We supply small walking robots to universities and to firms that build stage and exhibition shows. They write their own motions for the robot and put it into their own rigs and acts.

We need a small two-legged humanoid robot.

1. It stands about 1.3 m tall and has 28 driven axes in legs, waist, neck and arms. With its arms hanging it is no wider than 550 mm, so that it passes stage doors and narrow aisles.
2. It weighs 33.8 kg with its battery.
3. It walks on flat floors, rises from a squat, and carries itself on one leg for the length of a step.
4. It can pedal a 20 inch bicycle, for which its knees must bend by 120 degrees.
5. Each hand holds a round bar of 22.2 mm: the bicycle's handlebar, or the handle of a prop. An operator may fasten the hands to the bar; they needn't let go by themselves.
6. Each hand carries 1 kg at any reach, and reaches at least 450 mm from the shoulder.
7. It runs for 2 hours at an average of 240 W from a 46.8 V battery, which one person changes without tools.
8. It works indoors in dry rooms, close to people. Chest, shoulders, thighs, shins and arms must yield when they bump someone.
9. It will fall. A fall on the chest must not break its power electronics.
10. An operator across the room can cut the power to all motors by radio, while the computers keep running and recording.
11. When it is off, it can hang from a gantry's rope, and people can lift it by a handle.
12. We expect to take 1,000 a year. Parts and assembly should cost no more than 12,000 euros a robot. Processes and suppliers are open.

# The design

**What the legs have to hold**

I start with the legs, because they set the largest drive. I take 315 mm for the thigh, 295 mm for the shin and 68 mm from ankle to floor, which puts the hips at 678 mm and the crown at 1,326 mm. For loads I use my running mass estimate of 38.6 kg, not the wished 33.8 kg.

In a squat the ankle lets the shin lean by 46 degrees, so the knee stands 295 x sin 46 = 212 mm ahead of the ankle. Two legs carry 32.1 kg above the knees: 32.1 x 9.81 x 0.212 / 2 = 33 N m each. On one leg it is 35.4 x 9.81 x 0.212 = 74 N m. A knee of 42 N m rated and 120 N m peak covers both, the second only for short spells.

The hip roll is worse placed. The hips stand 272 mm apart. On one leg, about 21 kg of upper body hangs 136 mm to the side and about 8.9 kg of free leg 272 mm: 28 + 24 = 52 N m. That is over the rated torque and under the peak, so one-legged standing is for steps, as the brief asks.

**One joint, three sizes**

Twenty-eight axes at this cost can't be twenty-eight designs. Complete bought actuators would be simplest, but I pay for someone else's housing each time. I buy them whole only for the two wrists and the neck, where 2 N m is enough. The other 25 axes share one module in three sizes, built from bought motors, gear sets and bearings in our own turned housings.

One size for all would be cheaper still. But the bought pieces of a large module weigh 0.91 kg, against 0.47 and 0.31 kg for the medium and small ones, so it would add 8.4 kg.

- Large, 96 x 68 mm, nine of them: hip pitch, roll and yaw, knees, waist yaw.
- Medium, 72 x 61 mm, eight: waist tilts, ankle pitch, shoulder pitch and roll.
- Small, 60 x 60 mm, eight: ankle roll, shoulder yaw, elbow, forearm twist.

The large motor gives 5.1 N m at its peak, so 120 N m needs about 25 to 1. A strain wave gear of 50 to 1 would reflect the rotor's inertia four times as strongly into each footfall. A single planetary stage fails on size: the sun is 18.2 mm across, because a 12 mm cable tube runs through it, and 25 to 1 would then need a ring of 24 x 18.2 = 437 mm. Two like stages fit in a 72.8 mm ring. They give 5.1 x 25 = 127.5 N m before losses, which may take no more than 6 %; that is to be tested. The medium module gives 51 N m for the 48 N m of the waist, and the small one 26 N m for 24 N m.

One crossed roller bearing carries each output. Hip roll, knee, ankle pitch and both waist tilts also get a thin 45 x 55 mm ball bearing opposite the drive, so that the fork isn't overhung.

**Bones between the modules**

Many joints lie between a sleeve round the module and a fork on its output. The hip's roll sleeve and the knee's are the same piece, four to a robot, and below the hip both legs are alike. That gives 2,000 to 4,000 a year of each leg sleeve, hip fork and foot frame, enough for 7075 forgings that are then milled. The waist's fork and cross come once in a robot, so I mill them from the block and save the dies.

The thigh is a turned 7075 column with a 40 mm tube, 32 mm inside. At the knee's peak it sees 120,000 / 3,709 mm³ = 32 MPa, so I leave it slim and let the flanges set the rest. The shin is two 6 mm plates with an I-shaped block between them. If the whole knee torque crossed the block, each of four 4 mm dowels, 38 mm from the middle, would take 120 / (4 x 0.038) = 790 N, or 63 MPa. The screws there only hold the plates on.

The ankle could be driven by rods from motors in the shin, which would lighten the foot. I put both drives at the ankle instead: no rods, no ball joints, and the same modules. The price is a heavier foot to swing. On one foot, 36 N m moves the load 36 / 379 N = 95 mm forward of the ankle; the sole reaches 104 mm.

**Arms within 550 mm**

The widest place is the elbows, at 469 mm. The shoulder pitch drives lie inside the trunk, between two ribs. Outboard they would add 61 mm a side and make 591 mm.

From shoulder to grip is 502 mm. Held out straight, 1 kg needs 4.9 N m, and the arm itself, about 3.75 kg at half that reach, 9.2 N m. The shoulder is rated at 17 N m.

The elbow's axis stands 14 mm ahead of the arm's line. On the line, the corner of the forearm's drive would at 135 degrees come within 11 mm of the upper arm's centre, and the column there has a radius of 16.5 mm. Moved ahead, it passes at 34.5 mm.

The hand is a two-part clamp in glass-filled nylon, bored 22.0 mm for the 22.2 mm bar, and drawn together by two M4 screws.

**Power, leads and skin**

The pack holds 490 Wh and slides into a tray from the back, behind a door with two thumb screws. Legs that brake feed current back, so above 56 V a chopper puts two resistors, 1.35 ohm together, across the rail. They are screwed to the front rib, which spreads their heat.

The stop receiver has two contacts, and each opens its own switch in the motor rail. The computers hang on a separate 12 V supply.

Leads run from board to board through the hollow axes as loose cores, since a jacketed cable would not take the twist. Where a module's own lead runs down its axis, a clamp on the lid keeps the twist off the solder. At the waist's tilts they hang in a slack bow. Both leg feeds share the waist's 11 mm bore and fill 29 % of it.

Chest, shoulders and legs wear moulded foam with a skin, and the arms 2 mm TPU. Most limb covers are single sleeves, pulled on before the next link is fitted, which saves seams and fixings. The shin's is in two halves, because knee and ankle are wider than it. Behind the chest foam a hard PC-ABS shell stands on four bosses and leads a fall into the front rib, past the power board. Dry rooms let me leave open vents for two fans.

**Building and mending it**

Modules are built and run in on the bench. Pelvis, waist and trunk come next, then each limb from the body outward. A sleeve is screwed on through holes in its far wall before its own module slides in. To change a module, the limb comes apart from the outer end. The power board's fuses are reached by taking off vest and chest shell.

**Check against the brief**

1. Height 1,326 mm, 28 axes, width 469 mm: met.
2. Mass: missed. My estimate is 38.6 kg, 14 % over. Links stressed as lightly as the thigh column are where I would look first. Thinner links and housings, checked at peak torque, must save 4.8 kg plus what the changes below add; any rest is a question to the buyer.
3. Squat: met at 33 N m of 42 rated. One leg for a step: within the peak torques; how long the motors bear it is to be tested. Walking is to be tested.
4. Knee bend 138 degrees: met. Pedalling is to be tested.
5. 22.2 mm bar: the 22.0 mm bore closes on it before the halves touch: met, with a key. How much grip is left once the nylon has crept is to be tested.
6. 502 mm reach: met. 1 kg in one hand: 14 of 17 N m at the shoulder. With that arm out to the side, the waist's roll drive holds (1 x 0.692 + 3.75 x 0.441 - 3.75 x 0.19) x 9.81 = 16 of its 17 N m, which is too thin while the arm's mass is an estimate: to be tested. 1 kg in each hand, straight ahead: missed as a lasting load, since it asks 2 x 14 = 28 N m of the waist's pitch drive, which is rated at 17 and gives 48 for short spells. That drive must become a large module, 28 of 42 N m, which adds 0.45 kg of bought pieces and a bigger cross and fork.
7. 490 / 240 = 2.04 h with a new pack drained to the last, so there is no reserve for ageing or cut-off: missed. The pack must grow by what these two take, still to be worked out; each tenth adds about 0.25 kg. The change needs no tools: met.
8. The named places wear soft skin, but metal shows at wrists, elbows and knees: missed there. How far the skin yields is to be tested. The soft covers must reach over the bare metal, with the joints' travel checked. Head, back and hands are hard.
9. Fall on the chest: to be tested.
10. Radio stop with the computers on: met on the robot. The operator's hand transmitter is bought with the receiver; its range is to be tested.
11. A hoop on two M5 screws is the handle. Pulling in the hoop's plane, the robot's 379 N bend its 10 mm rod with at most 379 x 132 / 4 / 98 mm³ = 128 MPa, of the 240 or so at which 6061-T6 yields: strong enough at rest. Pulling square to the hoop, they would bend its feet, hammered to 4 mm, with 190 x 86 / 52 mm³ = 314 MPa: missed there, so the feet must be thicker. The hoop is 122 mm wide inside and takes one hand, but 38.6 kg is a lift for two: missed, so a hold for a second person must be added. The rope pulls on two horns, 12 mm thick, with about 190 N each at rest. An eye bolt in a horn's end would be pulled square to its shank, so each horn has an 11 mm eye for a shackle instead, 63 mm behind the rib. There 190 x 0.063 = 12 N m bend a section 17 mm high with 21 MPa, and 6061-T6 yields at some 240: met at rest. A sudden catch is to be tested. Two shackles with 10 mm pins, rated for 0.75 t, come in the box.
12. Cost: not costed, so the 12,000 euros are not shown to be kept. Suppliers' prices for the bought pieces, and a costing of our own parts and the assembly, must settle that before release. Three module sizes, shared leg pieces and one-piece covers serve it.

The design has weak spots. There are no brakes, so the robot sinks when it is stopped or switched off, and belongs on the gantry first. The drivers of legs and waist must short their motors' windings when the rail opens, so that the robot sinks slowly. The rail is their only supply, so what keeps their switches closed without it is still to be worked out; how slowly the robot sinks, and whether it tips, is to be tested on the rope. There are no stop lugs; only the controller limits travel. Lugs screwed to the links at each output, and set for each joint and side, must end the travel when the controller can't; modules and leg pieces then stay alike. The magnets of the two hip pitch encoders lie 27 mm apart, middle to middle, and shift each other's reading by an estimated 3 degrees. So both hips are swept when the pelvis is built, and the motion computer corrects each reading by the other hip's angle; what error is left is to be tested.

The model that follows doesn't have these changes yet: lighter links, the large waist pitch drive, the bigger pack, covers over the bare metal, thicker feet on the hoop, a hold for a second person, drivers that short the windings, and stop lugs. All of them hold up its release, except lighter links if the buyer accepts the mass.

design.py (build123d, millimetres) builds the pieces and their assembly, and ends with product, the parts list, where each made piece names the folder of its shop programs. Part 1 of 4:

FILE: design.py
"""In a link's own frame X is forward, Y left and Z up."""
import math
from collections import defaultdict, namedtuple
from functools import cache

from build123d import *


# ---------------------------------------------------------------- skeleton
PELVIS_LEAN = 27
HIP_FACE, HIP_OFFSET = 76, 60  # centre plane to the hip pitch flange, and on to the roll axis
THIGH, SHIN, ANKLE_HEIGHT = 315, 295, 68
ANKLE_OFFSET, ANKLE_DROP = 48, 20  # ankle pitch axis to the roll flange behind it, and down to the roll axis
WAIST_SEAT, WAIST_CROSS = 60, 78  # hip axis to the yaw module's seat; roll axis to pitch axis
SHOULDER_HEIGHT, SHOULDER_FACE, SHOULDER_OFFSET = 418, 140, 50  # heights in the trunk count from the hip axis
UPPER_ARM, FOREARM, GRIP = 226, 210, 66
ELBOW_AHEAD, ELBOW_OFFSET = 14, 44  # the elbow stands ahead of the arm's line; its axis to its foot
NECK_X, NECK_SEAT, HEAD_HEIGHT = -8, 450, 563
ROLL_HEIGHT = ANKLE_HEIGHT - ANKLE_DROP  # heights in the foot count from its roll axis
FORK_REACH, SHOULDER_REACH, ELBOW_REACH = 64, 51, 45  # a fork's axis to the far face of its base

# Each axis: travel from the upright stance (left side), degrees a second, rated and peak N m.
# The ranges are the controller's; it also keeps the limbs off each other. There are no stop lugs
AXES = {
    "hip pitch": ((-146, 146), 688, 42, 120), "hip roll": ((-13, 166), 688, 42, 120), "hip yaw": ((-96, 196), 688, 42, 120),
    "knee": ((0, 138), 688, 42, 120), "ankle pitch": ((-46, 26), 745, 17, 36), "ankle roll": ((-15, 15), 860, 8.5, 24),
    "waist yaw": ((-165, 165), 688, 42, 120), "waist roll": ((-28, 28), 745, 17, 48), "waist pitch": ((-18, 18), 745, 17, 48),
    "neck": ((-45, 45), 345, 2, 4.8),
    "shoulder pitch": ((-175, 115), 745, 17, 36), "shoulder roll": ((-3, 174), 745, 17, 36), "shoulder yaw": ((-146, 146), 860, 8.5, 24),
    "elbow": ((-135, 0), 860, 8.5, 24), "forearm twist": ((-146, 146), 860, 8.5, 24), "wrist": ((-35, 35), 345, 2, 4.8),
}
POSE = {
    "waist yaw": 1, "waist pitch": 2,
    "left hip pitch": -67, "left knee": 33, "left ankle pitch": 7, "right hip pitch": -93, "right knee": 123, "right ankle pitch": -30,
    "left shoulder pitch": -53, "left shoulder roll": 5, "left elbow": -37, "left wrist": -30,
    "right shoulder pitch": -50, "right shoulder roll": -4, "right elbow": -53, "right wrist": -20,
}
THIGH_LEAN = PELVIS_LEAN + POSE["left hip pitch"]
PELVIS_HEIGHT = THIGH * math.cos(math.radians(THIGH_LEAN)) + SHIN * math.cos(math.radians(THIGH_LEAN + POSE["left knee"])) + ANKLE_HEIGHT


# ---------------------------------------------------------------- joint modules
class Driver(namedtuple("Driver", "name d hole tube magnet screw_circle screw_angles phase_circle phase_step phase_hole lead_pitch relief mouth plug_level notch")):
    """One size of driver board, and the hollow axis that it lies round. Its bus socket opens toward +x, and the lead to the next module is soldered in at -x.
    tube, magnet: the cable tube and the encoder's magnet on it; relief: round the lead's solder joints; mouth, plug_level: the socket's radius, and its middle above the board."""
    bush = property(lambda b: b.tube + 2.6)
    screws = property(lambda b: ring(b.screw_circle, b.screw_angles))
    phases = property(lambda b: ring(b.phase_circle, (PHASE_ANGLE - b.phase_step, PHASE_ANGLE, PHASE_ANGLE + b.phase_step)))
    leads = property(lambda b: [(-LEAD_R, s * b.lead_pitch / 2) for s in (1, -1)])
    hall = property(lambda b: ring(b.phase_circle, [HALL_ANGLE])[0])


class Gears(namedtuple("Gears", "module sun planet od")):
    """Two like stages of four planets in one ring. sun, planet: their teeth; od: the ring's outside.
    The suns keep a rim of 1.3 tooth depths or more round the cable tube."""
    ring = property(lambda g: g.sun + 2 * g.planet)
    ratio = property(lambda g: round((1 + g.ring / g.sun) ** 2, 1))
    sun_d = property(lambda g: g.module * g.sun)
    ring_d = property(lambda g: g.module * g.ring)
    root_d = property(lambda g: g.module * (g.ring + 2.5))


class Size(namedtuple("Size", "name od circle screw nose race grip stator gap hub stack coil gear_end out_circle out_screw out_count pilot flange dowel_circle dowel_angle face wall gears driver")):
    """One size of joint module. Its output face is z = 0, and depths count back from there.
    circle, screw, nose: the housing's bolts and pilot; race: the output bearing's bore; grip: its outer ring's interference, which lasts when the housing is 50 K warmer; stator to coil: the motor;
    out_circle to dowel_angle: the output's bolts, pilot, mating diameter and dowel; face: a fork's inner face from the limb's middle; wall: of its sleeve."""
    race_od = property(lambda m: m.race + 16)
    nut = property(lambda m: m.race_od + 1)
    tube = property(lambda m: m.driver.tube)
    ratio = property(lambda m: m.gears.ratio)
    stage = property(lambda m: round((m.gear_end - CARRIER_END - 3.7) / 3, 1))  # the fast stage's face width; the slow one has twice that
    stack_at = property(lambda m: m.gear_end + 0.5 + m.coil)
    coil_end = property(lambda m: m.stack_at + m.stack + m.coil)
    case_end = property(lambda m: m.coil_end + 2.5)
    floor = property(lambda m: m.coil_end + 4)
    length = property(lambda m: m.coil_end + 12.5)
    waist = property(lambda m: m.stator + 4)


FRONT_ANGLES, REAR_ANGLES, LID_ANGLES, DOWEL_ANGLES, DOG_ANGLES = range(30, 360, 60), range(45, 360, 90), (90, 270), (30, -30), range(0, 360, 45)
LEG_DRIVER = Driver("Large", 80, 20.2, 12, 19, 70, range(60, 360, 90), 72, 13, 3, 5.4, 14, 32, 4.1, 28)
ARM_DRIVER = Driver("Small", 48, 16, 8, 14.8, 41, LID_ANGLES, 43, 12, 1.75, 4.4, 10, 28.5, 2.3, 19)
LARGE = Size("Large", 96, 90, 4, 81, 60, 0.05, 84, 63, 51, 17, 4.5, 29, 50, 5, 6, 35, 62, 50, 165, 37, 2.5, Gears(0.65, 28, 42, 78), LEG_DRIVER)
MEDIUM = Size("Medium", 72, 67, 3, 60, 40, 0.04, 62, 46, 36, 13, 4, 27, 32, 4, 6, 20, 42, 32, 180, 34, 2, Gears(0.45, 28, 42, 57), ARM_DRIVER)
SMALL = Size("Small", 60, 55, 3, 49, 30, 0.03, 50, 35, 26, 14, 4, 25, 23, 4, 3, 14, 33, 25, 85, 30, 2, Gears(0.4, 30, 40, 47.5), ARM_DRIVER)
SIZES = (LARGE, MEDIUM, SMALL)
NOSE_AT, FRONT_AT, RACE_AT, RACE_END, CARRIER_END, GEAR_AT = 1, 9, 5, 13, 15, 15.5  # depths that all sizes share
LAND_FRONT, LAND_REAR = 11, 12  # the housing's full diameter, round its tapped holes
RIB_RELIEF = 0.4  # the housing's rib is turned back inside the ring gear's roots, clear of the planets' faces
NUT_PITCH, NUT_THREAD_END, NUT_NOTCH, NUT_NOTCHES = 0.5, 4.1, (4, 1), 8  # the bearing nut's thread, and the notches in its face: width and depth
CLAMP_GAP, DOG_D, DOG_POCKET = 0.2, 4, 4.1  # between flange and carrier, so that the link's screws clamp the inner ring; the ring gear's dogs
PILOT_DEPTH, SPIGOT, SPIGOT_PLAY = 2.5, 2.2, 0.03
DOWEL, DOWEL_TIGHT, DOWEL_SLIP, DOWEL_LONG, DOWEL_SHORT, DOWEL_OUT, DOWEL_REAR, DOWEL_LEAD = 3, 2.98, 3.03, 18, 10, 3.5, 2.8, 0.5  # reamed holes; how far the pins stand out
PIN, PIN_TIGHT, PIN_SLIP, PIN_L = 4, 3.98, 4.02, 12  # the frame's dowels, which carry shear; their holes are reamed through both pieces
JOURNAL, JOURNAL_OD, JOURNAL_W, JOURNAL_K5, JOURNAL_SEAT, WAVE_T = 15, 21, 4, 15.005, 21.02, 0.7  # ball bearing 6702: only its inner ring is tight
WAVE_OD, WAVE_ID, WAVE_SHEET, WAVE_FREE = 20.6, 18.2, 0.2, 1.3  # the washer that preloads the pair, squeezed to WAVE_T
BEARING_GRIP, KNURL, BOND = 0.01, 0.08, 0.05  # on the diameter: a bearing's seat, the sun's shank, and the play for retaining compound
SUPPORT, SUPPORT_OD, SUPPORT_W = 45, 55, 6  # ball bearing 6709
SUPPORT_SEAT = SUPPORT_OD + BOND
TRUNNION, TRUNNION_OD, TRUNNION_W, TRUNNION_AT = 15, 28, 7, 39  # ball bearing 6902, ahead of the ankle on its roll axis
TUBE_WALL, TUBE_SHORT, TUBE_PLAY, SHAFT_PLAY, BUSH_PLAY, SHANK_L = 0.5, 2, 0.03, 0.6, 1.4, 5.5
BOARD_T, PAD_T, LID_T, MAGNET_T, MAGNET_AT = 1.6, 1, 1, 4, 1.1  # the magnet's middle lies in the plane of its sensor
LEAD_R, CAN_R, LEAD_SLOT, TAB_W = 17, 21, 12, 18  # the lead to the next module, its CAN pair and their slot in the lid; the tab that carries the small board's socket
CROWN, CLAMP_W, CLAMP_JAW, CLAMP_SLIT, CLAMP_SCREW = 3.6, 4.5, 1.3, 1, (-LEAD_R / 2, 10.5)  # the middle of the lead's loop above the lid, and the clamp that holds it there
CLINCH_HOLE, CLINCH_D, CLINCH_T = 4.2, 6.3, 1.5  # self-clinching nut M2.5
PHASE_ANGLE, HALL_ANGLE = 120, 225  # where the motor's leads reach the board
XT60_AT, XT60_PITCH, XT60_EARS, SPUR_AT = (15.6, -4.5), 7.2, (6, 13.5), (-21.8, 3.2)  # on the large board: its socket's pins (Amass XT60PW), and the fused outlet for an ankle

# Loose fine-stranded cores, which twist where a jacketed cable would not. Each: diameter, and its place across the bundle.
Chain = namedtuple("Chain", "cores radius bend")
LEG_CHAIN = Chain(((2.6, 1.3, -0.6), (2.6, -1.3, -0.6), (2, 0, 1.3)), 2.7, 10)  # plus and minus of 2.5 mm2 in thin-wall ETFE, and the CAN pair
ARM_CHAIN = Chain(((2, 1, -0.5), (2, -1, -0.5), (1.8, 0, 1.15)), 2.1, 7.5)
LEG_FEEDS = [Chain(((2.6, s * 1.35, 1.35), (2.6, s * 1.35, -1.35), (2, s * 3.3, 0)), 4.3, 12) for s in (1, -1)]  # side by side through the waist, whose bore they fill to 29 %

# ---------------------------------------------------------------- frame
ARM_T, SLEEVE_FLOOR, RING_T, BORE_PLAY = 6, 3, 4, 0.1
BASE_T, SMALL_BASE_T, SMALL_BASE_W = 9, 8, 24
EYE_R, SUPPORT_SCREWS, SUPPORT_PINS, HUB_BORE, WAY_W = 31, 17, 25, 41, 6
PLUG_WINDOW, CORE_WINDOW, XT60_OUT = 9.5, 8, 12.5  # a sleeve's window for the bus plug, and for the cores beyond it; how far the mated XT60 stands out, with its solder cups
FEED_BORE, FEED_R = 10.8, 10.6  # the bell mouth over the waist's cable tube
PELVIS_PAD, PELVIS_PAD_W, PELVIS_LUG, PELVIS_LUG_T = 52, 38, 39.5, 10
PELVIS_SCREWS, WAIST_PLATE_L, SHROUD_SCREWS, SPLITTER_SCREWS = (46, 29), 106, 20, 15
SHIN_W, SHIN_BLOCK, SHIN_BLOCK_W, SHIN_BAR = 22, (-110, -190), 40, 10
SHIN_SCREWS, SHIN_PINS = ([(y, z) for y in (-half, half) for z in (SHIN_BLOCK[0] - SHIN_BAR / 2, SHIN_BLOCK[1] + SHIN_BAR / 2)] for half in (8, 15))
PANEL_PEGS = [(x, z) for x in (-15.5, 15.5) for z in (-48, -86)]
THIGH_TUBE, ARM_TUBE = (40, 32), (33, 11)
SOLE_T, FOOT_T, HEEL, TOE, TOE_R = 8, 7, -90, 52, 32  # the sole with its plate; the foot frame
SOLE_SCREWS = [(x, y) for x in (68, -44) for y in (-16, 16)]
ANKLE_SCREWS = [(TRUNNION_AT + TRUNNION_W / 2, y) for y in (-12, 12)]
RIB_X, RIB_T, RIB_FOOT, RIB_FOOT_W = 40, 4, 300, 62
SHOULDER_PLATE_T, SHOULDER_SCREWS, NECK_SCREWS, NECK_PLATE_T = 10, 23, 45, 8
RAIL_T, RAIL_W, FLOOR_SCREWS, FLOOR_PINS = 15, 9, (-16, 0, 16), (-28, 28)  # the trunk fork's rails, on which the ribs stand
BATTERY, BATTERY_FRONT, BATTERY_PLAY, TRAY_WALL, TRAY_EAR = (146, 108, 94), 34, 0.8, 2, 63
TRAY_END, TRAY_DRAFT = -84, 0.6
BLADE, BLADE_IN, SOCKET_T = (2, 8), 9, 5.6  # the battery's contacts lie off its middle, so it goes home one way up only
TRAY_SCREWS = [(y, z) for y in (-TRAY_EAR, TRAY_EAR) for z in (345, 372)]
DOOR_SCREWS, DOOR_FLOOR = ((-63, 385), (63, 385)), 6.5
FAN, FAN_T, FAN_PITCH, FAN_AT = 40, 10, 32, (91, 405)
POWER_BOARD, POWER_BOARD_AT, POWER_SCREWS, STANDOFF = (132, 66), 417, (116, 58), 6
BATTERY_LEADS, MAIN_FUSE, LEG_FUSES, BRAKE_FUSE, MAXI_PINS = (8, -12), (32, -12), ((-32, -15), (-32, -5)), (54, 3), (6.35, 14.75)  # on the power board
LEG_PLUG, LEG_PLUG_H, LEG_POLES, LEG_TAILS, LEG_PEG = (-58.2, 0), 36, (15, 5, -5, -15), (-1.61, 2.79), (2.44, 20.73)  # Molex Mini-Fit Sr. 42819, four poles: both minus, then the right and the left plus
OUTLETS = {"left arm": (43, 27), "right arm": (-43, 27), "waist": (57.5, 19.5), "neck": (-21.5, 27), "brake resistors": (60, -16), "left computer": (24, -26.5), "right computer": (-24.5, -27),
           "left fan": (50.5, -28.5), "right fan": (-50.5, -28.5), "stop receiver": (61.5, 8), "main switch": (-42, -28.5), "left leg": (-46.5, 3.5), "right leg": (-46.5, 11.5), "thermostat": (61.5, -2.5)}
RESISTOR, RESISTOR_TAGS, RESISTOR_FOOT, RESISTOR_SCREWS = (14, 49, 15), 72.5, 2.5, ((-10.7, -19.85), (10.7, 19.85))  # the usual 50 W aluminium housing
RESISTORS_AT, THERMOSTAT_AT, THERMOSTAT_TAB = ((97, 410), (119, 410)), (103, 364), 1.3  # on the front rib, which is their heat sink
COMPUTER, COMPUTER_AT, COMPUTER_SCREWS, COMPUTER_FEET = (56, 78, 24), (31, 343), (46, 70), 3
BACK_SCREWS = ((118, 432), (86, 364))
CHEST_SCREWS = ((83.5, 413), (72, 348))  # on the front rib
LIFT_Y, LIFT_W, LIFT_SCREWS, LIFT_FRONT_SCREW, LIFT_EYE, LIFT_EYE_D, LIFT_END = 66, 12, (428, 437), 445, (-103, 469), 11, (-128, 469)  # the eye takes a shackle's 10 mm pin; the hoop stands on the end
MINI_D, MINI_L, MINI_OUT, MINI_REAR, MINI_CIRCLE = 40, 36, 4, 32, 26

WAIST_FACE = WAIST_SEAT + LARGE.length
WAIST_ROLL = WAIST_FACE + FORK_REACH
WAIST_PITCH = WAIST_ROLL + WAIST_CROSS
TRUNK_FLOOR = WAIST_PITCH + FORK_REACH
HIP_YAW = FORK_REACH + LARGE.length
SHOULDER_YAW = SHOULDER_REACH + SMALL.length
TWIST = ELBOW_REACH + SMALL.length
BATTERY_Z = TRUNK_FLOOR + TRAY_WALL + 0.8 + BATTERY[2] / 2  # the tray's draft lifts it
PLUG_Z = POWER_BOARD_AT + BATTERY_LEADS[1]

# ---------------------------------------------------------------- covers
# Rows: place along the link, back, front, half width, fullness (2 is an ellipse), and the section's forward tilt if it has one.
SKIN, SEAM, BOSS_D, BOSS_FLOOR, DRAFT = 2, 0.4, 10.5, 3, 0.8  # the wall of the TPU and hard mouldings; degrees of draft on the hard ones
NIP, FOAM_RIB, PEG_D, PEG_L = 0.4, 8, 6, 8  # how far a soft rib or peg is squeezed by what it grips
HIP_ROWS = ((48, -47, 47, 9, 3), (44, -52, 53, 21, 3), (35, -56, 57, 35, 3), (20, -59, 61, 46, 3), (0, -60, 63, 50, 3), (-40, -61, 64, 54, 3), (-70, -60, 63, 56, 2.9), (-131.5, -58, 62, 55, 2.6))
THIGH_ROWS = ((-132.5, -58, 62, 55, 2.6), (-170, -55, 63, 53, 2.6), (-220, -46, 63, 49, 2.6), (-286, -26, 60, 38, 2.6))
THIGH_ROOM = ((-131, -50, 54, 47, 2.5), (-170, -47, 53, 45, 2.5), (-220, -38, 52, 41, 2.5), (-290, -18, 50, 31, 2.5))
SHIN_ROWS = ((47, -9, 9, 48, 4), (42, -22, 22, 52, 4), (30, -37, 37, 55, 4), (15, -45, 45, 55.5, 4), (0, -47, 48, 55.5, 4), (-40, -47, 58, 55.5, 3.7), (-90, -46, 57, 55.5, 3.2), (-130, -48, 55, 55, 2.9),
             (-170, -57, 51, 54, 3), (-205, -59, 48, 53.5, 3.2), (-255, -47, 44, 53, 4), (-295, -42, 42, 52.5, 5), (-313, -38, 38, 51.5, 5), (-325, -28, 28, 50, 5), (-332, -14, 14, 48.5, 5))
SHIN_ROOM = ((-20, -34, 44, 39, 3), (-90, -34, 42, 39, 3), (-170, -43, 36, 39, 3), (-215, -42, 32, 39, 3), (-270, -33, 30, 39, 3))
SHIN_VENT = (-15, -276)
SHIN_PEGS = ((49.5, -80), (45, -145), (39.5, -215), (-50.5, -165), (-50.5, -205))
SHOULDER_ROWS = ((42, -46, 51, 9, 6), (38, -49, 55, 19, 6), (28, -50, 57, 32, 6), (14, -50, 56, 40, 6), (0, -50, 55, 42, 5.5), (-30, -49, 52, 41, 4.2), (-55, -47.5, 48, 40, 3.4), (-85, -43, 42, 38, 2.6), (-111.5, -41, 40, 37, 2.3))
PAD_R, PAD_ENDS, PAD_EDGE, PAD_WRAP = 42, (-50, 32), 15, 17  # the shoulder pad, round the roll barrel
UPPER_ARM_ROWS = ((-112.5, -40, 41, 37, 2.3), (-140, -41, 45, 39, 2.4), (-180, -38, 41, 40, 2.8), (-226, -28, 32, 40, 3.4))
ELBOW_ROWS = ((-4, -30, 30, 42, 3.6), (-18, -35, 36, 43, 3.5), (-42, -40, 41, 43, 3.1), (-72, -41, 42, 41, 2.5), (-99.5, -39, 40, 39, 2.2))
ELBOW_LUG, ELBOW_LUG_W = 21.5, 44.5
FOREARM_ROWS = ((-100.5, -39, 40, 39, 2.2), (-150, -37, 39, 37, 2.4), (-190, -37, 42, 35, 3), (-215, -38, 41, 34, 3.4), (-244, -35, 34, 31, 3.4))
PELVIS_ROWS = ((-56, -36, 36, 38, 3.5), (-48, -52, 52, 44, 3.2), (-28, -59, 59, 48, 2.8), (5, -61, 61, 61, 3.1), (35, -60, 60, 67, 3.4), (54, -58, 58, 66, 3.5), (66, -56, 56, 60, 2.9), (80, -54, 54, 54, 2.2), (127, -53, 53, 53, 2))
PELVIS_R, PELVIS_W = 53.5, 74  # the barrel between the hips
VEST_ROWS = ((185, -82, 81, 83, 2.3, 0), (205, -93, 88, 93, 2.4, 0), (240, -106, 98, 107, 2.5, 0), (290, -116, 107, 123, 2.8, 0), (340, -122, 112, 137, 3.1, 0), (390, -122, 113, 145, 3.5, 0), (430, -118, 109, 146, 3.6, 1),
             (454, -112, 101, 144, 3.6, 4), (468, -106, 95, 128, 2.9, 7), (479, -104, 90, 109, 2.4, 11), (490, -110, 85, 103, 2.1, 15), (501, -116, 79, 102, 2, 17.5), (511, -114, 72, 99, 2, 18), (517, -106, 64, 91, 2, 18))
VEST_ROOM = ((184, -76, 75, 77, 2.3, 0), (205, -85, 80, 85, 2.4, 0), (240, -97, 88, 98, 2.5, 0), (290, -107, 96, 114, 2.8, 0), (340, -114, 101, 130, 3.1, 0), (390, -114, 105, 139, 3.7, 0), (430, -110, 102, 140, 3.9, 1),
             (450, -104, 95, 138, 4.1, 2), (463, -96, 86, 112, 3, 5), (473, -88, 72, 86, 2.3, 9), (488, -88, 56, 76, 2, 15), (504, -92, 52, 76, 2, 18), (521, -99, 57, 82, 2, 18))
VEST_EDGE = ((-150, 321), (-92, 321), (-46, 344), (30, 351), (56, 392), (54, 440), (12, 463), (-32, 479), (-100, 509), (-150, 532))  # armhole and open back, seen from the side
VEST_PEGS = ((93, 240), (101.5, 290), (106.5, 340), (72, 470), (-101, 238), (-103, 529))
CHEST_EDGE, CHEST_CORNER, CHEST_RIM, CHEST_WALL = ((84, 334), (95, 400), (95, 444)), 14, 86, 2.4  # the carrier behind the vest, seen from the front, and the x of its rim
BACK_ROWS = ((312, -100, 90, 117, 3.6), (345, -109, 90, 130, 4), (390, -112, 90, 144, 4.8), (430, -109, 90, 144, 5.2), (452, -93, 90, 143.5, 5.4), (463, -85, 90, 134, 4.8), (471, -82, 90, 110, 3.8), (483, -82, 90, 96, 3.4), (516, -92, 90, 92, 3.2))
BACK_EDGE = ((-150, 246), (-105, 249), (-102, 318), (-90, 319), (8, 325), (22, 347), (38, 376), (0, 378.5), (0, 457.5), (14, 459), (-32, 478), (-100, 508), (-150, 531))
BACK_SHAPE, VEST_GRIP = {"mid": 50, "lean": 1.5}, ((-50, 2), (327, 339))
BACK_WALL, BAY_X = 2.2, -115  # the flat face of the battery bay, which also carries aerial, stop receiver and main switch
BAY = ((41, 254), (43, 324), (75, 326), (75, 438), (44, 441), (34, 467))
HEAD_ROWS = ((85, -19, -7, 6, 2), (82, -33, 17, 23, 2), (75, -47, 35, 39, 2.1), (62, -63, 51, 56, 2.2), (42, -77, 64, 71, 2.35), (20, -84, 76, 78, 2.45), (2, -85, 85, 80, 2.45), (-10, -83, 87, 79, 2.45), (-22, -77, 82, 75, 2.4),
             (-38, -67, 68, 68, 2.2), (-52, -58, 57, 60, 2.1), (-64, -53, 53, 54, 2), (-77, -51, 52, 51, 2))
HEAD_SEAM, HEAD_WALL, HEAD_LIP = -14, 2.4, 2.4  # the head's widest line, where visor and shell meet
SOLE_PADS, SOLE_WAIST, SOLE_RIM, SOLE_WALL, SOLE_PLATE_T = ((45, 59), (-71, 54)), 76, 18, 3, 3  # middle and radius of the toe's and the heel's pad
BUMPER_R, BUMPER_Z = 14, -18  # the section of the rolls round toe and heel, and its height
TOE_SLOPE = ((16, -32), (42, BUMPER_Z), (56, 0))  # the toe's roll falls away where the shin passes over it
HEEL_ROWS = ((-40, -111, -26, 40, 2.4), (-20, -118, -28, 39, 3.2), (0, -120, -32, 37.5, 5), (16, -120, -34, 34, 5), (28, -117, -36, 24, 5), (34, -113, -40, 14, 5), (36, -108, -44, 6, 5))
BOOT = ((53, 128.5), (55, 150), (67, 189))  # radius and height
PANEL_TOP, PANEL_END, PANEL_W, PANEL_SEAT, PANEL_T, PANEL_BEVEL = 22, -100, 54, 52.4, 3, 62
PANEL_PEG_L = PANEL_SEAT - LARGE.face - 0.5
HANDLEBAR, CLAMP_UNDER = 22.2, 0.2  # the usual bicycle handlebar, and how much smaller the clamp's bore is
STOP_AT, DOOR_W, DOOR_Z, DOOR_T, HANDLE_Z = (22, 272), 73, (329, 436), 9, 356
SWITCH_AT, SWITCH_D = (-22, 290), 12
WHIP_AT, WHIP_RISE, WHIP_L, WHIP_STUD = (12, 453), 14, 56, (6, 8)  # the computers' aerial, behind the neck
HOOP_D, HOOP_LEG, HOOP_FLAT, HOOP_HOLE, HOOP_LEAN = 10, 24, 24, 5.5, 17  # the carrying hoop's rod, its straight legs above the screws, and its flattened feet

X, Y, Z = Vector(1, 0, 0), Vector(0, 1, 0), Vector(0, 0, 1)
CLEAR = {2: 2.4, 2.5: 2.9, 3: 3.4, 4: 4.5, 5: 5.5}
COUNTERBORE = {3: 6.5, 4: 7.5, 5: 9.5}
PITCH = {2: 0.4, 2.5: 0.45, 3: 0.5, 4: 0.7, 5: 0.8}
CENTRE = [(0, 0)]
STOP_SCREWS = [(STOP_AT[0], STOP_AT[1] + s * 8) for s in (1, -1)]
HANDLE_PEGS = [(s * 27, HANDLE_Z) for s in (1, -1)]
ABOVE, BELOW = (Align.CENTER, Align.CENTER, Align.MIN), (Align.CENTER, Align.CENTER, Align.MAX)


# ================================================================ features
def side(origin, out, along=None):
    """A face of a piece: its z points out of the material."""
    return Plane(origin=origin, z_dir=out, x_dir=along or (Y if abs(out.X) > 0.9 else X))


def ring(d, angles):
    return [(d / 2 * math.cos(math.radians(a)), d / 2 * math.sin(math.radians(a))) for a in angles]


def corners(width, height):
    return [(x * width / 2, y * height / 2) for x in (-1, 1) for y in (-1, 1)]


def both(spots):
    return [(s * x, y) for x, y in spots for s in (1, -1)]


def out_spots(m, turn=0):
    """The output's bolts. None lies on +x, where the cable leaves."""
    step = 360 // m.out_count
    return ring(m.out_circle, range(step // 2 + turn, 360 + turn, step))


def dowel_spots(m, seen_from_link=False):
    return ring(m.dowel_circle, [-m.dowel_angle if seen_from_link else m.dowel_angle])


def holes(plane, spots, d, depth):
    with Locations(plane), Locations(*spots):
        Cylinder(d / 2, depth, align=BELOW, mode=Mode.SUBTRACT)


def posts(plane, spots, d, height):
    with Locations(plane), Locations(*spots):
        Cylinder(d / 2, height, align=ABOVE)


def tapped(plane, spots, d, depth):
    """Blind tapped holes, drilled on past the thread."""
    holes(plane, spots, d - PITCH[d], depth + round(2.5 * PITCH[d], 1))
    holes(plane, spots, d, depth)


def reamed(plane, spots, depth, d=DOWEL_SLIP):
    """Blind dowel holes, drilled on past the reamer."""
    holes(plane, spots, round(d) - 0.2, depth + 1)
    holes(plane, spots, d, depth)


def seat(plane, d, depth, lead=0.5):
    """A bore with its lead-in."""
    holes(plane, CENTRE, d, depth)
    with Locations(plane):
        Cone(d / 2, d / 2 + lead, lead, align=BELOW, mode=Mode.SUBTRACT)


def spigot(plane, d, height=SPIGOT, lead=0.4):
    posts(plane, CENTRE, d, height - lead)
    with Locations(plane.offset(height - lead)):
        Cone(d / 2, d / 2 - lead, lead, align=ABOVE)


def block(x, y, z, mode=Mode.ADD):
    with Locations((sum(x) / 2, sum(y) / 2, sum(z) / 2)):
        Box(abs(x[1] - x[0]), abs(y[1] - y[0]), abs(z[1] - z[0]), mode=mode)


def slot(plane, a, b, width, depth, mode=Mode.SUBTRACT):
    with BuildSketch(plane) as outline:
        SlotCenterPoint(((a[0] + b[0]) / 2, (a[1] + b[1]) / 2), b, width)
    extrude(outline.sketch, -depth, mode=mode)


def prism(plane, points, amount, radius=0, mode=Mode.ADD):
    with BuildSketch(plane) as outline:
        with BuildLine():
            Polyline(*points, close=True)
        make_face()
        if radius:
            fillet(outline.vertices(), radius)
    extrude(outline.sketch, amount, dir=plane.z_dir, mode=mode)


def pad(plane, centre, width, height, radius, amount, mode=Mode.ADD):
    with BuildSketch(plane) as outline:
        with Locations(centre):
            RectangleRounded(width, height, radius)
    extrude(outline.sketch, amount, mode=mode)


def eye(plane, r, points, amount, mode=Mode.ADD):
    """A round eye about the plane's origin, whose tangents run out to points, given anticlockwise."""
    first, last = (math.atan2(y, x) + way * math.acos(r / math.hypot(x, y)) for (x, y), way in ((points[0], -1), (points[-1], 1)))
    start, end, far = ((r * math.cos(a), r * math.sin(a)) for a in (first, last, last + (first - last) % math.tau / 2))
    with BuildSketch(plane) as outline:
        with BuildLine():
            Polyline(start, *points, end)
            ThreePointArc(end, far, start)
        make_face()
    extrude(outline.sketch, amount, dir=plane.z_dir, mode=mode)


def outline_of(profile):
    """(radius, z) points of a turned profile, given as (diameter, depth) or (diameter, depth, chamfer)."""
    plain, points = [Vector(p[0] / 2, -p[1]) for p in profile], []
    for k, (corner, p) in enumerate(zip(plain, profile)):
        ends = (plain[k - 1], plain[(k + 1) % len(plain)])
        points += [corner + (end - corner).normalized() * p[2] for end in ends] if len(p) > 2 else [corner]
    return [(p.X, p.Y) for p in points]


def turned(profile, mode=Mode.ADD):
    with BuildSketch(Plane.XZ) as section:
        with BuildLine():
            Polyline(*outline_of(profile), close=True)
        make_face()
    revolve(section.sketch, Axis.Z, mode=mode)


def band(bore, outside, start, end, mode=Mode.ADD):
    turned([(bore, start), (outside, start), (outside, end), (bore, end)], mode)


def front(depth):
    return Plane.XY.offset(-depth)


def rear(depth):
    return side((0, 0, -depth), -Z)


def mirrored(shape, about=Plane.XZ):
    with BuildPart() as other:
        add(shape)
        mirror(about=about, mode=Mode.REPLACE)
    return other.part


# ================================================================ joint module: made pieces
def housing_profile(m, thread=None):
    """A rib parts the output bearing's seat from the ring gear's. thread: the diameter at the nut, if not the thread's own."""
    rib, bearing, gear, neck = m.race + 11, m.race_od - m.grip, m.gears.od + BOND, (FRONT_AT + LAND_FRONT, m.case_end - LAND_REAR)
    thread, core, shoulder, relief = thread or m.nut, m.nut - NUT_PITCH, m.stator - 2.8, round(m.gears.root_d + RIB_RELIEF, 1)
    coils = [(shoulder, m.stack_at), (shoulder, m.gear_end), (gear, m.gear_end, 0.3)] if shoulder > gear else [(gear, m.stack_at, 0.3)]
    nose = m.nose - SPIGOT_PLAY  # it swells by as much over the bearing, which goes into the warmed housing
    return [(thread, NOSE_AT), (nose, NOSE_AT, 0.4), (nose, FRONT_AT), (m.od, FRONT_AT, 0.3), (m.od, neck[0]), (m.waist, neck[0]), (m.waist, neck[1]), (m.od, neck[1]),
            (m.od, m.case_end, 0.3), (m.stator + BOND, m.case_end, 0.3), (m.stator + BOND, m.stack_at), *coils,
            (gear, GEAR_AT), (relief, GEAR_AT), (relief, GEAR_AT - RIB_RELIEF), (rib, GEAR_AT - RIB_RELIEF),
            (rib, RACE_END), (bearing, RACE_END), (bearing, RACE_AT), (core, NUT_THREAD_END), *[(thread, NUT_THREAD_END)] * (thread != core)]


def dog_spots(m):
    return ring(m.gears.od - DOG_D - 0.2, DOG_ANGLES)


def make_housing(m):
    with BuildPart() as housing:
        turned(housing_profile(m))
        holes(rear(GEAR_AT), dog_spots(m), DOG_POCKET, GEAR_AT - RACE_END + 0.3)  # for the ring gear's dogs
        tapped(front(FRONT_AT), ring(m.circle, FRONT_ANGLES), m.screw, 7.2)
        tapped(rear(m.case_end), ring(m.circle, REAR_ANGLES), m.screw, 8.2)
        tapped(rear(m.case_end), ring(m.circle, LID_ANGLES), 2.5, 7.2)
        reamed(rear(m.case_end), ring(m.circle, DOWEL_ANGLES[:1]), 6)
        holes(rear(m.case_end), ring(m.circle, DOWEL_ANGLES[1:]), DOWEL + 0.2, 7)  # the spigot locates the shield and one dowel clocks it, so the other has room
    return housing.part


def nut_profile(m):
    bore, nose, step = m.race + 11, m.race_od - 0.6, NUT_THREAD_END - 0.3
    return [(bore, NOSE_AT), (m.nut, NOSE_AT), (m.nut, step, 0.3), (nose, step), (nose, RACE_AT), (bore, RACE_AT, 0.3)]


def make_bearing_nut(m):
    """Clamps the output bearing's outer ring against the housing's rib, and holds the seal.
    A crown socket tightens it to 90, 50 or 30 N m, by its size, and high-strength thread lock secures it."""
    with BuildPart() as nut:
        turned(nut_profile(m))
        with Locations(front(NOSE_AT)), PolarLocations(m.nut / 2, NUT_NOTCHES):
            Box(10, *NUT_NOTCH, align=BELOW, mode=Mode.SUBTRACT)
    return nut.part


def flange_profile(m):
    journal, end = m.race + BEARING_GRIP, FRONT_AT - CLAMP_GAP
    return [(m.pilot, 0, 0.3), (m.race + 5, 0, 0.4), (m.race + 5, RACE_AT), (journal, RACE_AT), (journal, end, 0.3),
            (m.tube + TUBE_PLAY, end, 0.3), (m.tube + TUBE_PLAY, PILOT_DEPTH), (m.pilot, PILOT_DEPTH)]


def make_output_flange(m):
    with BuildPart() as flange:
        turned(flange_profile(m))
        holes(front(0), out_spots(m), CLEAR[m.out_screw], FRONT_AT)  # the link's screws go on into the planet carrier
        holes(front(0), dowel_spots(m), DOWEL_TIGHT, FRONT_AT)
    return flange.part


def sun_shank(m):
    return min(m.tube + 3, JOURNAL - 0.4)


def shaft_profile(m):
    nose, web, tail, bore = m.gear_end + JOURNAL_W, m.stack_at + m.stack, m.coil_end - 2, m.tube + SHAFT_PLAY
    end = tail + JOURNAL_W + 0.5
    return [(sun_shank(m), nose, 0.3), (17, nose), (17, web - 8), (m.hub - 0.03, web - 8, 0.3), (m.hub - 0.03, web), (m.hub + 3, web), (m.hub + 3, web + 1.2), (17, web + 1.2), (17, tail),
            (JOURNAL_K5, tail), (JOURNAL_K5, end, 0.3), (bore, end), (bore, nose + SHANK_L + 0.5), (sun_shank(m), nose + SHANK_L + 0.5)]


def make_rotor_shaft(m):
    with BuildPart() as shaft:
        turned(shaft_profile(m))
    return shaft.part


XT60_PINS = [(XT60_AT[0], XT60_AT[1] + s * XT60_PITCH / 2) for s in (1, -1)]


def reliefs(driver):
    """Room under the board's solder joints, and the ways of the motor's leads: (spots, diameter)."""
    ears = [(XT60_AT[0] + XT60_EARS[0], XT60_AT[1] + s * XT60_EARS[1] / 2) for s in (1, -1)]
    return [(driver.phases, driver.phase_hole + 1.7), ([driver.hall], 4.5), ([(-12.8 - driver.relief / 2, 0)], driver.relief)] + [(XT60_PINS, 5.2), (ears, 3.4)] * (driver is LEG_DRIVER)


def shield_profile(m):
    boss, web, end = m.coil_end - 2, m.coil_end + 1, m.length - LID_T
    return [(JOURNAL_SEAT, boss, 0.3), (24.6, boss), (24.6, web), (m.stator + 0.02, web, 0.3), (m.stator + 0.02, m.case_end), (m.od, m.case_end), (m.od, end, 0.3),
            (m.stator - 1, end), (m.stator - 1, m.floor), (17.5, m.floor), (17.5, boss + JOURNAL_W + WAVE_T), (JOURNAL_SEAT, boss + JOURNAL_W + WAVE_T)]


def make_end_shield(m):
    with BuildPart() as shield:
        turned(shield_profile(m))
        top = rear(m.length - LID_T)
        holes(top, ring(m.circle, REAR_ANGLES), m.screw + 0.2, 10)
        holes(top, ring(m.circle, LID_ANGLES), 2.7, 10)
        holes(top, ring(m.circle, DOWEL_ANGLES), DOWEL_TIGHT, 10)
        holes(rear(m.floor), m.driver.screws, 2, 3)
        for spots, d in reliefs(m.driver):
            holes(rear(m.floor), spots, round(d, 1), 3)
        block((m.stator / 2 - 6, m.od), (-m.driver.notch / 2, m.driver.notch / 2), (-m.floor, -m.length), Mode.SUBTRACT)  # for the bus plug
    return shield.part


def make_lid(m):
    socket = 12 if m is LARGE else 20
    with BuildPart() as lid:
        Cylinder(m.od / 2, LID_T, align=ABOVE)
        top = Plane.XY.offset(LID_T)
        holes(top, ring(m.circle, REAR_ANGLES), m.screw + 0.2, LID_T)
        holes(top, ring(m.circle, LID_ANGLES), 2.7, LID_T)
        holes(top, ring(m.circle, DOWEL_ANGLES), DOWEL + 0.3, LID_T)
        slot(top, (-LEAD_R, 0), (0, 0), LEAD_SLOT, LID_T)
        if m.driver.bush + BUSH_PLAY > LEAD_SLOT:  # the tube's bush turns in this opening
            holes(top, CENTRE, m.driver.bush + BUSH_PLAY, LID_T)
        holes(top, [CLAMP_SCREW], CLINCH_HOLE, LID_T)
        pad(top, (socket + m.od / 2, 0), m.od, m.driver.notch, 2, -LID_T, Mode.SUBTRACT)
    return lid.part


def lead_clamp(chain):
    """A slit collar on the lid, which is z = 0. It squeezes the lead at the crown of its loop, so that a joint's twist never reaches the solder."""
    (x, y), bore, jaws = CLAMP_SCREW, chain.radius + 0.05, 2 * CLAMP_JAW + CLAMP_SLIT
    width = (x - CLAMP_W / 2, x + CLAMP_W / 2)
    posts(across(width[0]), [(0, CROWN)], 2 * bore + 2.8, CLAMP_W)
    block(width, (-LEAD_SLOT / 2 - 2, 0), (0, CLAMP_JAW))
    block(width, (0, y), (0, jaws))
    posts(Plane.XY, [CLAMP_SCREW], 6, jaws)
    block(width, (0.2 - LEAD_SLOT / 2, LEAD_SLOT / 2 - 0.2), (-0.6, 0))  # the tongue in the lid's slot keeps it from turning
    for s in (1, -1):  # the bore flares both ways, as the lead bends
        with Locations(side((x, 0, CROWN), s * X)):
            Cone(bore, bore + 0.3, CLAMP_W / 2, align=ABOVE, mode=Mode.SUBTRACT)
    block((-LEAD_R, 0), (0, 2 * y), (CLAMP_JAW, CLAMP_JAW + CLAMP_SLIT), Mode.SUBTRACT)
    holes(Plane.XY.offset(jaws), [CLAMP_SCREW], CLEAR[2.5], jaws)


def make_thick_lead_clamp():
    with BuildPart() as clamp:
        lead_clamp(LEG_CHAIN)
    return clamp.part


def make_thin_lead_clamp():
    with BuildPart() as clamp:
        lead_clamp(ARM_CHAIN)
    return clamp.part


def tube_length(m):
    return m.length - TUBE_SHORT - PILOT_DEPTH


def make_cable_tube(m):
    with BuildPart() as tube:
        band(m.tube - 2 * TUBE_WALL, m.tube, PILOT_DEPTH, PILOT_DEPTH + tube_length(m))
    return tube.part


def make_tube_bush(driver):
    """Over the tube's rear end, which is z = 0, so that the leads never touch its edge."""
    bore, seat_d = driver.tube - 2 * TUBE_WALL, driver.tube + 0.2
    with BuildPart() as bush:
        turned([(bore, 0), (seat_d, 0), (seat_d, -1.3), (driver.bush, -1.3), (driver.bush, 0.9), (bore, 0.9)])
        fillet(bush.edges().group_by(Axis.Z)[0], 0.6)
    return bush.part


def make_driver_board(driver):
    top = Plane.XY.offset(BOARD_T)
    with BuildPart() as board:
        with BuildSketch() as outline:
            Circle(driver.d / 2)
            if driver is ARM_DRIVER:  # the socket stands out to the module's rim
                Rectangle(driver.mouth, TAB_W, align=(Align.MIN, Align.CENTER))
                fillet([v for v in outline.vertices() if abs(abs(v.Y) - TAB_W / 2) < 0.01], 1)
        extrude(amount=BOARD_T)
        holes(top, CENTRE, driver.hole, BOARD_T)
        holes(top, driver.screws, 2.2, BOARD_T)
        holes(top, driver.phases + driver.leads, driver.phase_hole, BOARD_T)
        if driver is LEG_DRIVER:
            holes(top, XT60_PINS, 2.7, BOARD_T)
            holes(top, [SPUR_AT], ARM_DRIVER.phase_hole, BOARD_T)
    return board.part


def make_thermal_pad(driver):
    top = Plane.XY.offset(PAD_T)
    with BuildPart() as mat:  # the hard grade with glass cloth, which is made to be screwed through
        Cylinder(driver.d / 2, PAD_T, align=ABOVE)
        holes(top, CENTRE, driver.hole + 1, PAD_T)
        holes(top, driver.screws, 3, PAD_T)
        for spots, d in reliefs(driver):
            holes(top, spots, min(d - 0.4, 12), PAD_T)
    return mat.part


# ================================================================ joint module: bought pieces
def make_race_outer(m):
    with BuildPart() as race:
        mid, r = (RACE_AT + RACE_END) / 2, m.race + 8.4
        turned([(r, RACE_AT), (m.race_od, RACE_AT, 0.4), (m.race_od, RACE_END, 0.4), (r, RACE_END), (r, mid + 2), (r + 4, mid), (r, mid - 2)])
    return race.part


def make_race_inner(m):
    with BuildPart() as race:
        mid, r = (RACE_AT + RACE_END) / 2, m.race + 7.6  # the row of rollers is drawn as a ridge
        turned([(m.race, RACE_AT, 0.4), (r, RACE_AT), (r, mid - 2.2), (r + 4.4, mid), (r, mid + 2.2), (r, RACE_END), (m.race, RACE_END, 0.4)])
    return race.part


def make_seal(m):
    with BuildPart() as seal:  # as fitted: free, its rubber is 0.2 larger outside and its lip 0.6 smaller
        turned([(m.race + 11, 1.5), (m.race + 11, 4.5), (m.race + 9.4, 4.5), (m.race + 9.4, 2.7), (m.race + 7.4, 2.7), (m.race + 6.2, 4.3), (m.race + 5, 4), (m.race + 6.6, 1.5)])
    return seal.part


def make_ring_gear(m):
    """Slides into its seat with retaining compound; its dogs carry the torque. The teeth are left at their pitch circles"""
    g, wall, dogs = m.gears, m.gear_end - 1.5, RACE_END + 0.3
    hole = max(19, g.sun_d + 2 * g.module + 0.3)  # the sun's tips pass through it
    with BuildPart() as gear:
        posts(rear(dogs), dog_spots(m), DOG_D, GEAR_AT + 0.3 - dogs)
        holes(front(dogs), CENTRE, g.root_d, GEAR_AT - dogs)
        turned([(g.ring_d, GEAR_AT), (g.od, GEAR_AT, 0.3), (g.od, m.gear_end), (24.6, m.gear_end), (24.6, m.gear_end + JOURNAL_W), (JOURNAL_SEAT, m.gear_end + JOURNAL_W, 0.3),
                (JOURNAL_SEAT, m.gear_end), (hole, m.gear_end), (hole, wall), (g.ring_d, wall)])
        holes(front(dogs), CENTRE, g.ring_d, wall - dogs)
    return gear.part


def make_carrier(m):
    g, slow, web = m.gears, CARRIER_END + 0.6, CARRIER_END + 0.6 + 2 * m.stage
    planet, orbit = g.module * g.planet - 0.4, g.module * (g.sun + g.planet)
    with BuildPart() as carrier:  # the planets of both stages and the second sun are drawn with the output carrier
        turned([(m.tube + 1, FRONT_AT), (m.race + BEARING_GRIP, FRONT_AT, 0.3), (m.race + BEARING_GRIP, RACE_END), (m.race + 5, RACE_END), (m.race + 5, CARRIER_END), (m.tube + 1, CARRIER_END)])
        holes(front(FRONT_AT), out_spots(m), m.out_screw, CARRIER_END - FRONT_AT)
        holes(front(FRONT_AT), dowel_spots(m), DOWEL_SLIP, CARRIER_END - FRONT_AT)
        posts(rear(CARRIER_END), ring(orbit, range(0, 360, 90)), 4, slow - CARRIER_END)
        posts(rear(slow), ring(orbit, range(0, 360, 90)), planet, web - slow)
        band(m.tube + SHAFT_PLAY, g.sun_d, slow, web)
        band(m.tube + SHAFT_PLAY, m.race + 4, web, web + 1.1)
        posts(rear(web + 1.1), ring(orbit, range(45, 360, 90)), planet, m.stage)
    return carrier.part


def make_sun(m):
    """Its own steel journal runs in the front rotor bearing; the shank behind that is pressed into the rotor shaft."""
    start, collar, nose = CARRIER_END + 1.9 + 2 * m.stage, m.gear_end - 1.2, m.gear_end + JOURNAL_W
    bore, shank = m.tube + SHAFT_PLAY, sun_shank(m) + KNURL
    with BuildPart() as sun:  # the shank's straight knurl is drawn at its crests
        turned([(bore, start), (m.gears.sun_d, start), (m.gears.sun_d, collar), (17, collar), (17, m.gear_end), (JOURNAL_K5, m.gear_end), (JOURNAL_K5, nose, 0.15),
                (shank, nose), (shank, nose + SHANK_L, 0.3), (bore, nose + SHANK_L)])
    return sun.part


def make_stator(m):
    outer, inner = m.stator / 2 - 2.2, m.gap / 2 + 1
    with BuildPart() as stator:
        band(m.gap, m.stator, m.stack_at, m.stack_at + m.stack)
        with Locations((0, 0, -m.stack_at - m.stack / 2)), PolarLocations((outer + inner) / 2, 18):
            Box(outer - inner - 0.4, inner * 0.3, m.stack + 2 * m.coil)  # coils
    return stator.part


def make_rotor(m):
    outside = m.gap - 1.2
    with BuildPart() as rotor:
        band(m.hub, outside, m.stack_at, m.stack_at + m.stack)
        with Locations((0, 0, -m.stack_at - m.stack / 2)), PolarLocations(outside / 2, 20):
            Box(4, 0.6, m.stack, mode=Mode.SUBTRACT)  # between the magnets
    return rotor.part


def make_wave_washer():
    rise = (WAVE_T - WAVE_SHEET) / 2
    rims = [Edge.make_spline([(x, y, rise + rise * math.cos(3 * math.atan2(y, x))) for x, y in ring(d, range(0, 360, 10))], periodic=True) for d in (WAVE_ID, WAVE_OD)]
    with BuildPart() as washer:
        extrude(Face.make_surface_from_curves(*rims), amount=WAVE_SHEET, dir=Z)
    return washer.part


def make_ring(bore, outside, width):
    with BuildPart() as plain:
        band(bore, outside, 0, width)
    return plain.part


def make_magnet(driver):
    return make_ring(driver.tube + BOND, driver.magnet, MAGNET_T)


def raceway(bore, outside, width, play):
    """The face between a ball bearing's rings; the row of balls is drawn as a ridge"""
    d, ridge = (bore + outside) / 2 + play, (outside - bore) / 8
    return [(d, 0), (d, width / 2 - ridge), (d + 2 * ridge, width / 2), (d, width / 2 + ridge), (d, width)]


def make_inner_ring(bore, outside, width):
    with BuildPart() as inner:
        turned([(bore, 0), *raceway(bore, outside, width, -0.05), (bore, width)])
    return inner.part


def make_outer_ring(bore, outside, width):
    with BuildPart() as outer:
        turned([(outside, 0), *raceway(bore, outside, width, 0.05), (outside, width)])
    return outer.part


# ================================================================ frame
def across(x):
    """The plane square to X at x; its own x is Y and its y is Z."""
    return Plane.YZ.offset(x)


def sleeve_back(m):
    return m.face - m.length - SLEEVE_FLOOR


def notch_way(shift, m):
    """Where a module's cable notch points in its sleeve: at the foot."""
    return Vector(0, shift, math.sqrt((m.od / 2) ** 2 - shift ** 2)).normalized()

def module_seat(m, at, out, notch, hub_face):
    """The bore for a module that is screwed on by its back, and the hub of the support bearing behind it."""
    mouth, back = side(at + out * (m.face - 3), out, notch), side(at + out * sleeve_back(m), -out, notch)
    if hub_face:
        posts(back, CENTRE, SUPPORT + 3, hub_face + sleeve_back(m))
        spigot(back.offset(hub_face + sleeve_back(m)), SUPPORT + BEARING_GRIP, SUPPORT_W)
    seat(mouth, m.od + BORE_PLAY, m.length - 3)
    holes(mouth, CENTRE, HUB_BORE, 2 * m.length)
    holes(back, ring(m.circle, REAR_ANGLES), CLEAR[m.screw], SLEEVE_FLOOR)
    holes(back, ring(m.circle, LID_ANGLES), 5.5, SLEEVE_FLOOR)
    holes(back, ring(m.circle, DOWEL_ANGLES), DOWEL_SLIP, SLEEVE_FLOOR)
    start = SUPPORT / 2 + 3 if hub_face and m is not LARGE else 0  # window for the bus plug, which is laid in from behind once the module is home
    pad(back, (start + m.od / 2, 0), m.od, m.driver.notch, 3, -CORE_WINDOW if m is LARGE else -PLUG_WINDOW, Mode.SUBTRACT)
    if m is LARGE:  # the XT60 passes through the barrel's wall, up to the seats of the foot's screws
        pad(back, ((HIP_OFFSET - ARM_T) / 2, 0), HIP_OFFSET - ARM_T, m.driver.notch, 3, -PLUG_WINDOW, Mode.SUBTRACT)


def make_sleeve(m, before, rise, hub_face=0, shift=0, ledge=0.5, least=20, trunnion=False, handed=False):
    """A barrel along X for the module m. Its foot, rise above the axis, is screwed to the output of the module before."""
    r, half = m.od / 2 + m.wall, before.flange / 2
    foot = side((0, shift, rise), Z, -X)
    with BuildPart() as sleeve:
        eye(across(sleeve_back(m)), r, [(max(shift + half + ledge, least), r + 0.5), (min(shift - half - ledge, -least), r + 0.5)], m.length)
        posts(foot.offset(r + 0.5 - rise), CENTRE, before.flange, rise - r - 0.5)
        spigot(foot, before.pilot - SPIGOT_PLAY)
        if trunnion:  # opposite the foot, for a second bearing on the axis of the module before
            land = side((0, shift, 0.5 - TRUNNION_AT), -Z)
            eye(across(sleeve_back(m)), r, [(-5, land.origin.Z), (shift + 16, land.origin.Z)], m.length)
            posts(land, CENTRE, TRUNNION + 3, 0.5)
            spigot(land.offset(0.5), TRUNNION + BEARING_GRIP, TRUNNION_W)
        module_seat(m, Vector(), X, notch_way(shift, m), hub_face)
        holes(foot, out_spots(before), CLEAR[before.out_screw], ARM_T)
        reamed(foot, dowel_spots(before, True) + dowel_spots(before) * handed, DOWEL_OUT + 0.5)  # a piece that is mirrored has the hole on both sides
        holes(foot.offset(-ARM_T), out_spots(before), COUNTERBORE[before.out_screw], rise + r)  # the screws go in through the far wall
        inside = math.sqrt((m.od / 2) ** 2 - (abs(shift) + WAY_W / 2) ** 2) - 0.5
        slot(foot.offset(SPIGOT), (0, 0), (m.length, 0), WAY_W, rise + SPIGOT - inside)  # cable way
    return sleeve.part


def make_hip_sleeve():
    return make_sleeve(LARGE, LARGE, HIP_OFFSET, LARGE.face)


def make_ankle_sleeve():
    return make_sleeve(MEDIUM, SMALL, ANKLE_OFFSET, LARGE.face, ANKLE_DROP, least=8, trunnion=True)


def make_shoulder_sleeve():
    return make_sleeve(MEDIUM, MEDIUM, SHOULDER_OFFSET, ledge=1.5)


@cache
def make_left_elbow_sleeve():
    return make_sleeve(SMALL, SMALL, ELBOW_OFFSET, shift=ELBOW_AHEAD, least=8, handed=True)  # the folded fork passes its front corner


def make_right_elbow_sleeve():
    return mirrored(make_left_elbow_sleeve())


def output_seat(m, inner, thick=ARM_T, blind=False):
    """What a link has where it is screwed to an output; inner is the face that lies on it."""
    spigot(inner, m.pilot - SPIGOT_PLAY)
    holes(inner.offset(SPIGOT), CENTRE, m.pilot - (3 if m is SMALL else 5), thick + SPIGOT)
    holes(inner, out_spots(m), CLEAR[m.out_screw], thick)
    if blind:
        reamed(inner, dowel_spots(m, True), DOWEL_OUT + 0.5)
    else:
        holes(inner, dowel_spots(m, True), DOWEL_SLIP, thick)


def fork(m, reach, base, half, back, shift=0):
    """An arm on the output of m, which turns about X, and a base below it that runs back to x = -back."""
    inner = side((m.face, 0, 0), -X, -Z)
    eye(across(m.face), m.flange / 2, [(shift - half, base - reach), (shift - half, -reach), (shift + half, -reach), (shift + half, base - reach)], ARM_T)
    block((-back, m.face), (shift - half, shift + half), (-reach, base - reach))
    output_seat(m, inner)
    if m is SMALL:
        holes(inner, dowel_spots(m), DOWEL_SLIP, ARM_T)  # a piece that is mirrored has the hole on both sides
        slot(across(m.face + ARM_T), (0, 0), (0, -9), WAY_W, ARM_T + SPIGOT)  # cable way


def hung_module(m, reach, base, shift=0):
    """Screw holes, dowel holes and cable ways for the module that hangs under a fork's base."""
    under = side((0, shift, -reach), -Z)
    holes(under, ring(m.circle, REAR_ANGLES), CLEAR[m.screw], base)
    reamed(under, ring(m.circle, DOWEL_ANGLES), DOWEL_REAR + 0.7)
    slot(under, (-LEAD_R - 3, 0), (2, 0), LEAD_SLOT if m is SMALL else 30, base)
    if m is LARGE:
        pad(under, (m.od / 2 - 5, 0), m.od, m.driver.notch, 3, -SLEEVE_FLOOR, Mode.SUBTRACT)  # for the bus plug
    else:
        slot(under, (CLAMP_SCREW[0], -9), (CLAMP_SCREW[0], 9), LEAD_SLOT, base)  # for the lead clamp
        slot(under, (m.od / 2 + 2, 0), (m.od, 0), WAY_W, 3)  # the lead comes round this edge


def support_face(m):
    """The end of a fork's base, on which its support arm lies. Two dowels carry the arm's load, and two screws hold it on."""
    return side((-m.face, 0, BASE_T / 2 - FORK_REACH), -X)


def support_holes(m):
    tapped(support_face(m), both([(SUPPORT_SCREWS, 0)]), 4, 7.5)
    reamed(support_face(m), both([(SUPPORT_PINS, 0)]), PIN_L - ARM_T + 0.5, PIN_TIGHT)


def make_hip_fork():
    with BuildPart() as hip:
        fork(LARGE, FORK_REACH, BASE_T, LARGE.face, LARGE.face)
        hung_module(LARGE, FORK_REACH, BASE_T)
        support_holes(LARGE)
    return hip.part


def make_waist_fork():
    under = side((0, 0, -FORK_REACH), -Z)
    with BuildPart() as waist:
        fork(MEDIUM, FORK_REACH, BASE_T, EYE_R + 1, MEDIUM.face)
        output_seat(LARGE, side(under.origin, -Z, Y), BASE_T, blind=True)
        holes(side((0, 0, BASE_T - FORK_REACH), Z, Y), out_spots(LARGE), COUNTERBORE[5], BASE_T - ARM_T)
        support_holes(MEDIUM)
    return waist.part


def make_feed_guide():
    """A bell mouth in the waist fork, whose underside is z = 0. It keeps the leg feeds off the cable tube's front edge."""
    throat, plug, foot, flare = FEED_BORE / 2, (LARGE.pilot - 5.3) / 2, 0.2 - PILOT_DEPTH, 2
    rim, top = throat + FEED_R + 1, flare + FEED_R
    with BuildPart() as guide:
        with BuildSketch(Plane.XZ):
            with BuildLine():
                Polyline((throat + FEED_R, top), (rim, top), (rim, BASE_T), (plug, BASE_T), (plug, foot), (throat, foot), (throat, flare))
                CenterArc((throat + FEED_R, flare), FEED_R, 90, 90)
            make_face()
        revolve(axis=Axis.Z)
    return guide.part


def rail_face(s):
    """A side of the trunk fork, on which a rib lies. Two dowels carry the waist's torques, and three screws hold the rib on."""
    return side((0, s * RIB_X, BASE_T - FORK_REACH), s * Y)


def make_trunk_fork():
    with BuildPart() as trunk:
        fork(MEDIUM, FORK_REACH, RAIL_T, RIB_X, MEDIUM.face)
        pad(across(-MEDIUM.face), (0, BASE_T - FORK_REACH + 11), 2 * (RIB_X - RAIL_W), 22, 10.5, 2 * MEDIUM.face, Mode.SUBTRACT)  # between the rails
        support_holes(MEDIUM)
        for s in (1, -1):
            tapped(rail_face(s), [(x, 0) for x in FLOOR_SCREWS], 4, 9.2)
            reamed(rail_face(s), [(x, 0) for x in FLOOR_PINS], PIN_L - RIB_T + 0.5, PIN_TIGHT)
            pad(side((0, 0, -FORK_REACH), -Z), (2, s * 17), 44, 16, 6, -RAIL_T, Mode.SUBTRACT)
        holes(side((0, 0, -FORK_REACH), -Z), both([(15, 0)]), 3, BASE_T)  # inertial sensor
    return trunk.part


def make_support_arm():
    with BuildPart() as arm:
        eye(Plane.XY, EYE_R, [(-EYE_R, 0.5 - FORK_REACH), (EYE_R, 0.5 - FORK_REACH)], ARM_T)
        top = Plane.XY.offset(ARM_T)
        seat(top, SUPPORT_SEAT, ARM_T)
        holes(top, both([(SUPPORT_SCREWS, BASE_T / 2 - FORK_REACH)]), CLEAR[4], ARM_T)
        holes(top, both([(SUPPORT_PINS, BASE_T / 2 - FORK_REACH)]), PIN_SLIP, ARM_T)
    return arm.part


def make_shoulder_fork():
    with BuildPart() as shoulder:
        fork(MEDIUM, SHOULDER_REACH, SMALL_BASE_T, SMALL_BASE_W, MEDIUM.face)
        hung_module(SMALL, SHOULDER_REACH, SMALL_BASE_T)
    return shoulder.part


@cache
def make_left_elbow_fork():
    with BuildPart() as elbow:
        fork(SMALL, ELBOW_REACH, SMALL_BASE_T, SMALL_BASE_W, SMALL.face + ARM_T, ELBOW_AHEAD)
        hung_module(SMALL, ELBOW_REACH, SMALL_BASE_T, ELBOW_AHEAD)
    return elbow.part


def make_right_elbow_fork():
    return mirrored(make_left_elbow_fork())


def make_forearm_frame():
    """From the twist's output at z = 0 down to the wrist actuator, whose back lies on the strut."""
    inner, half, wrist = -MINI_L / 2, SMALL.flange / 2, TWIST - FOREARM
    width = ARM_T - inner
    with BuildPart() as frame:
        eye(side((inner - ARM_T, 0, wrist), X), MINI_D / 2, [(half, -wrist - ARM_T), (half, -wrist), (-half, -wrist), (-half, -wrist - ARM_T)], ARM_T)
        block((inner, width), (-half, half), (-ARM_T, 0))
        output_seat(SMALL, Plane.XY)
        holes(side((inner, 0, wrist), X), ring(MINI_REAR, REAR_ANGLES), CLEAR[3], ARM_T)
    return frame.part


def column_profile(m, length, tube):
    outside, bore = tube
    waist = [(m.flange, ARM_T), (outside, ARM_T), (outside, length - 10), (m.flange, length - 10)] * (outside < m.flange)
    return [(bore, -SPIGOT), (m.pilot - SPIGOT_PLAY, -SPIGOT, 0.4), (m.pilot - SPIGOT_PLAY, 0), (m.flange, 0, 0.3), *waist,
            (m.flange, length, 0.3), (m.pilot, length, 0.3), (m.pilot, length - PILOT_DEPTH), (bore, length - PILOT_DEPTH)]


THIGH_COLUMN = (LARGE, THIGH - HIP_YAW - HIP_OFFSET, THIGH_TUBE)
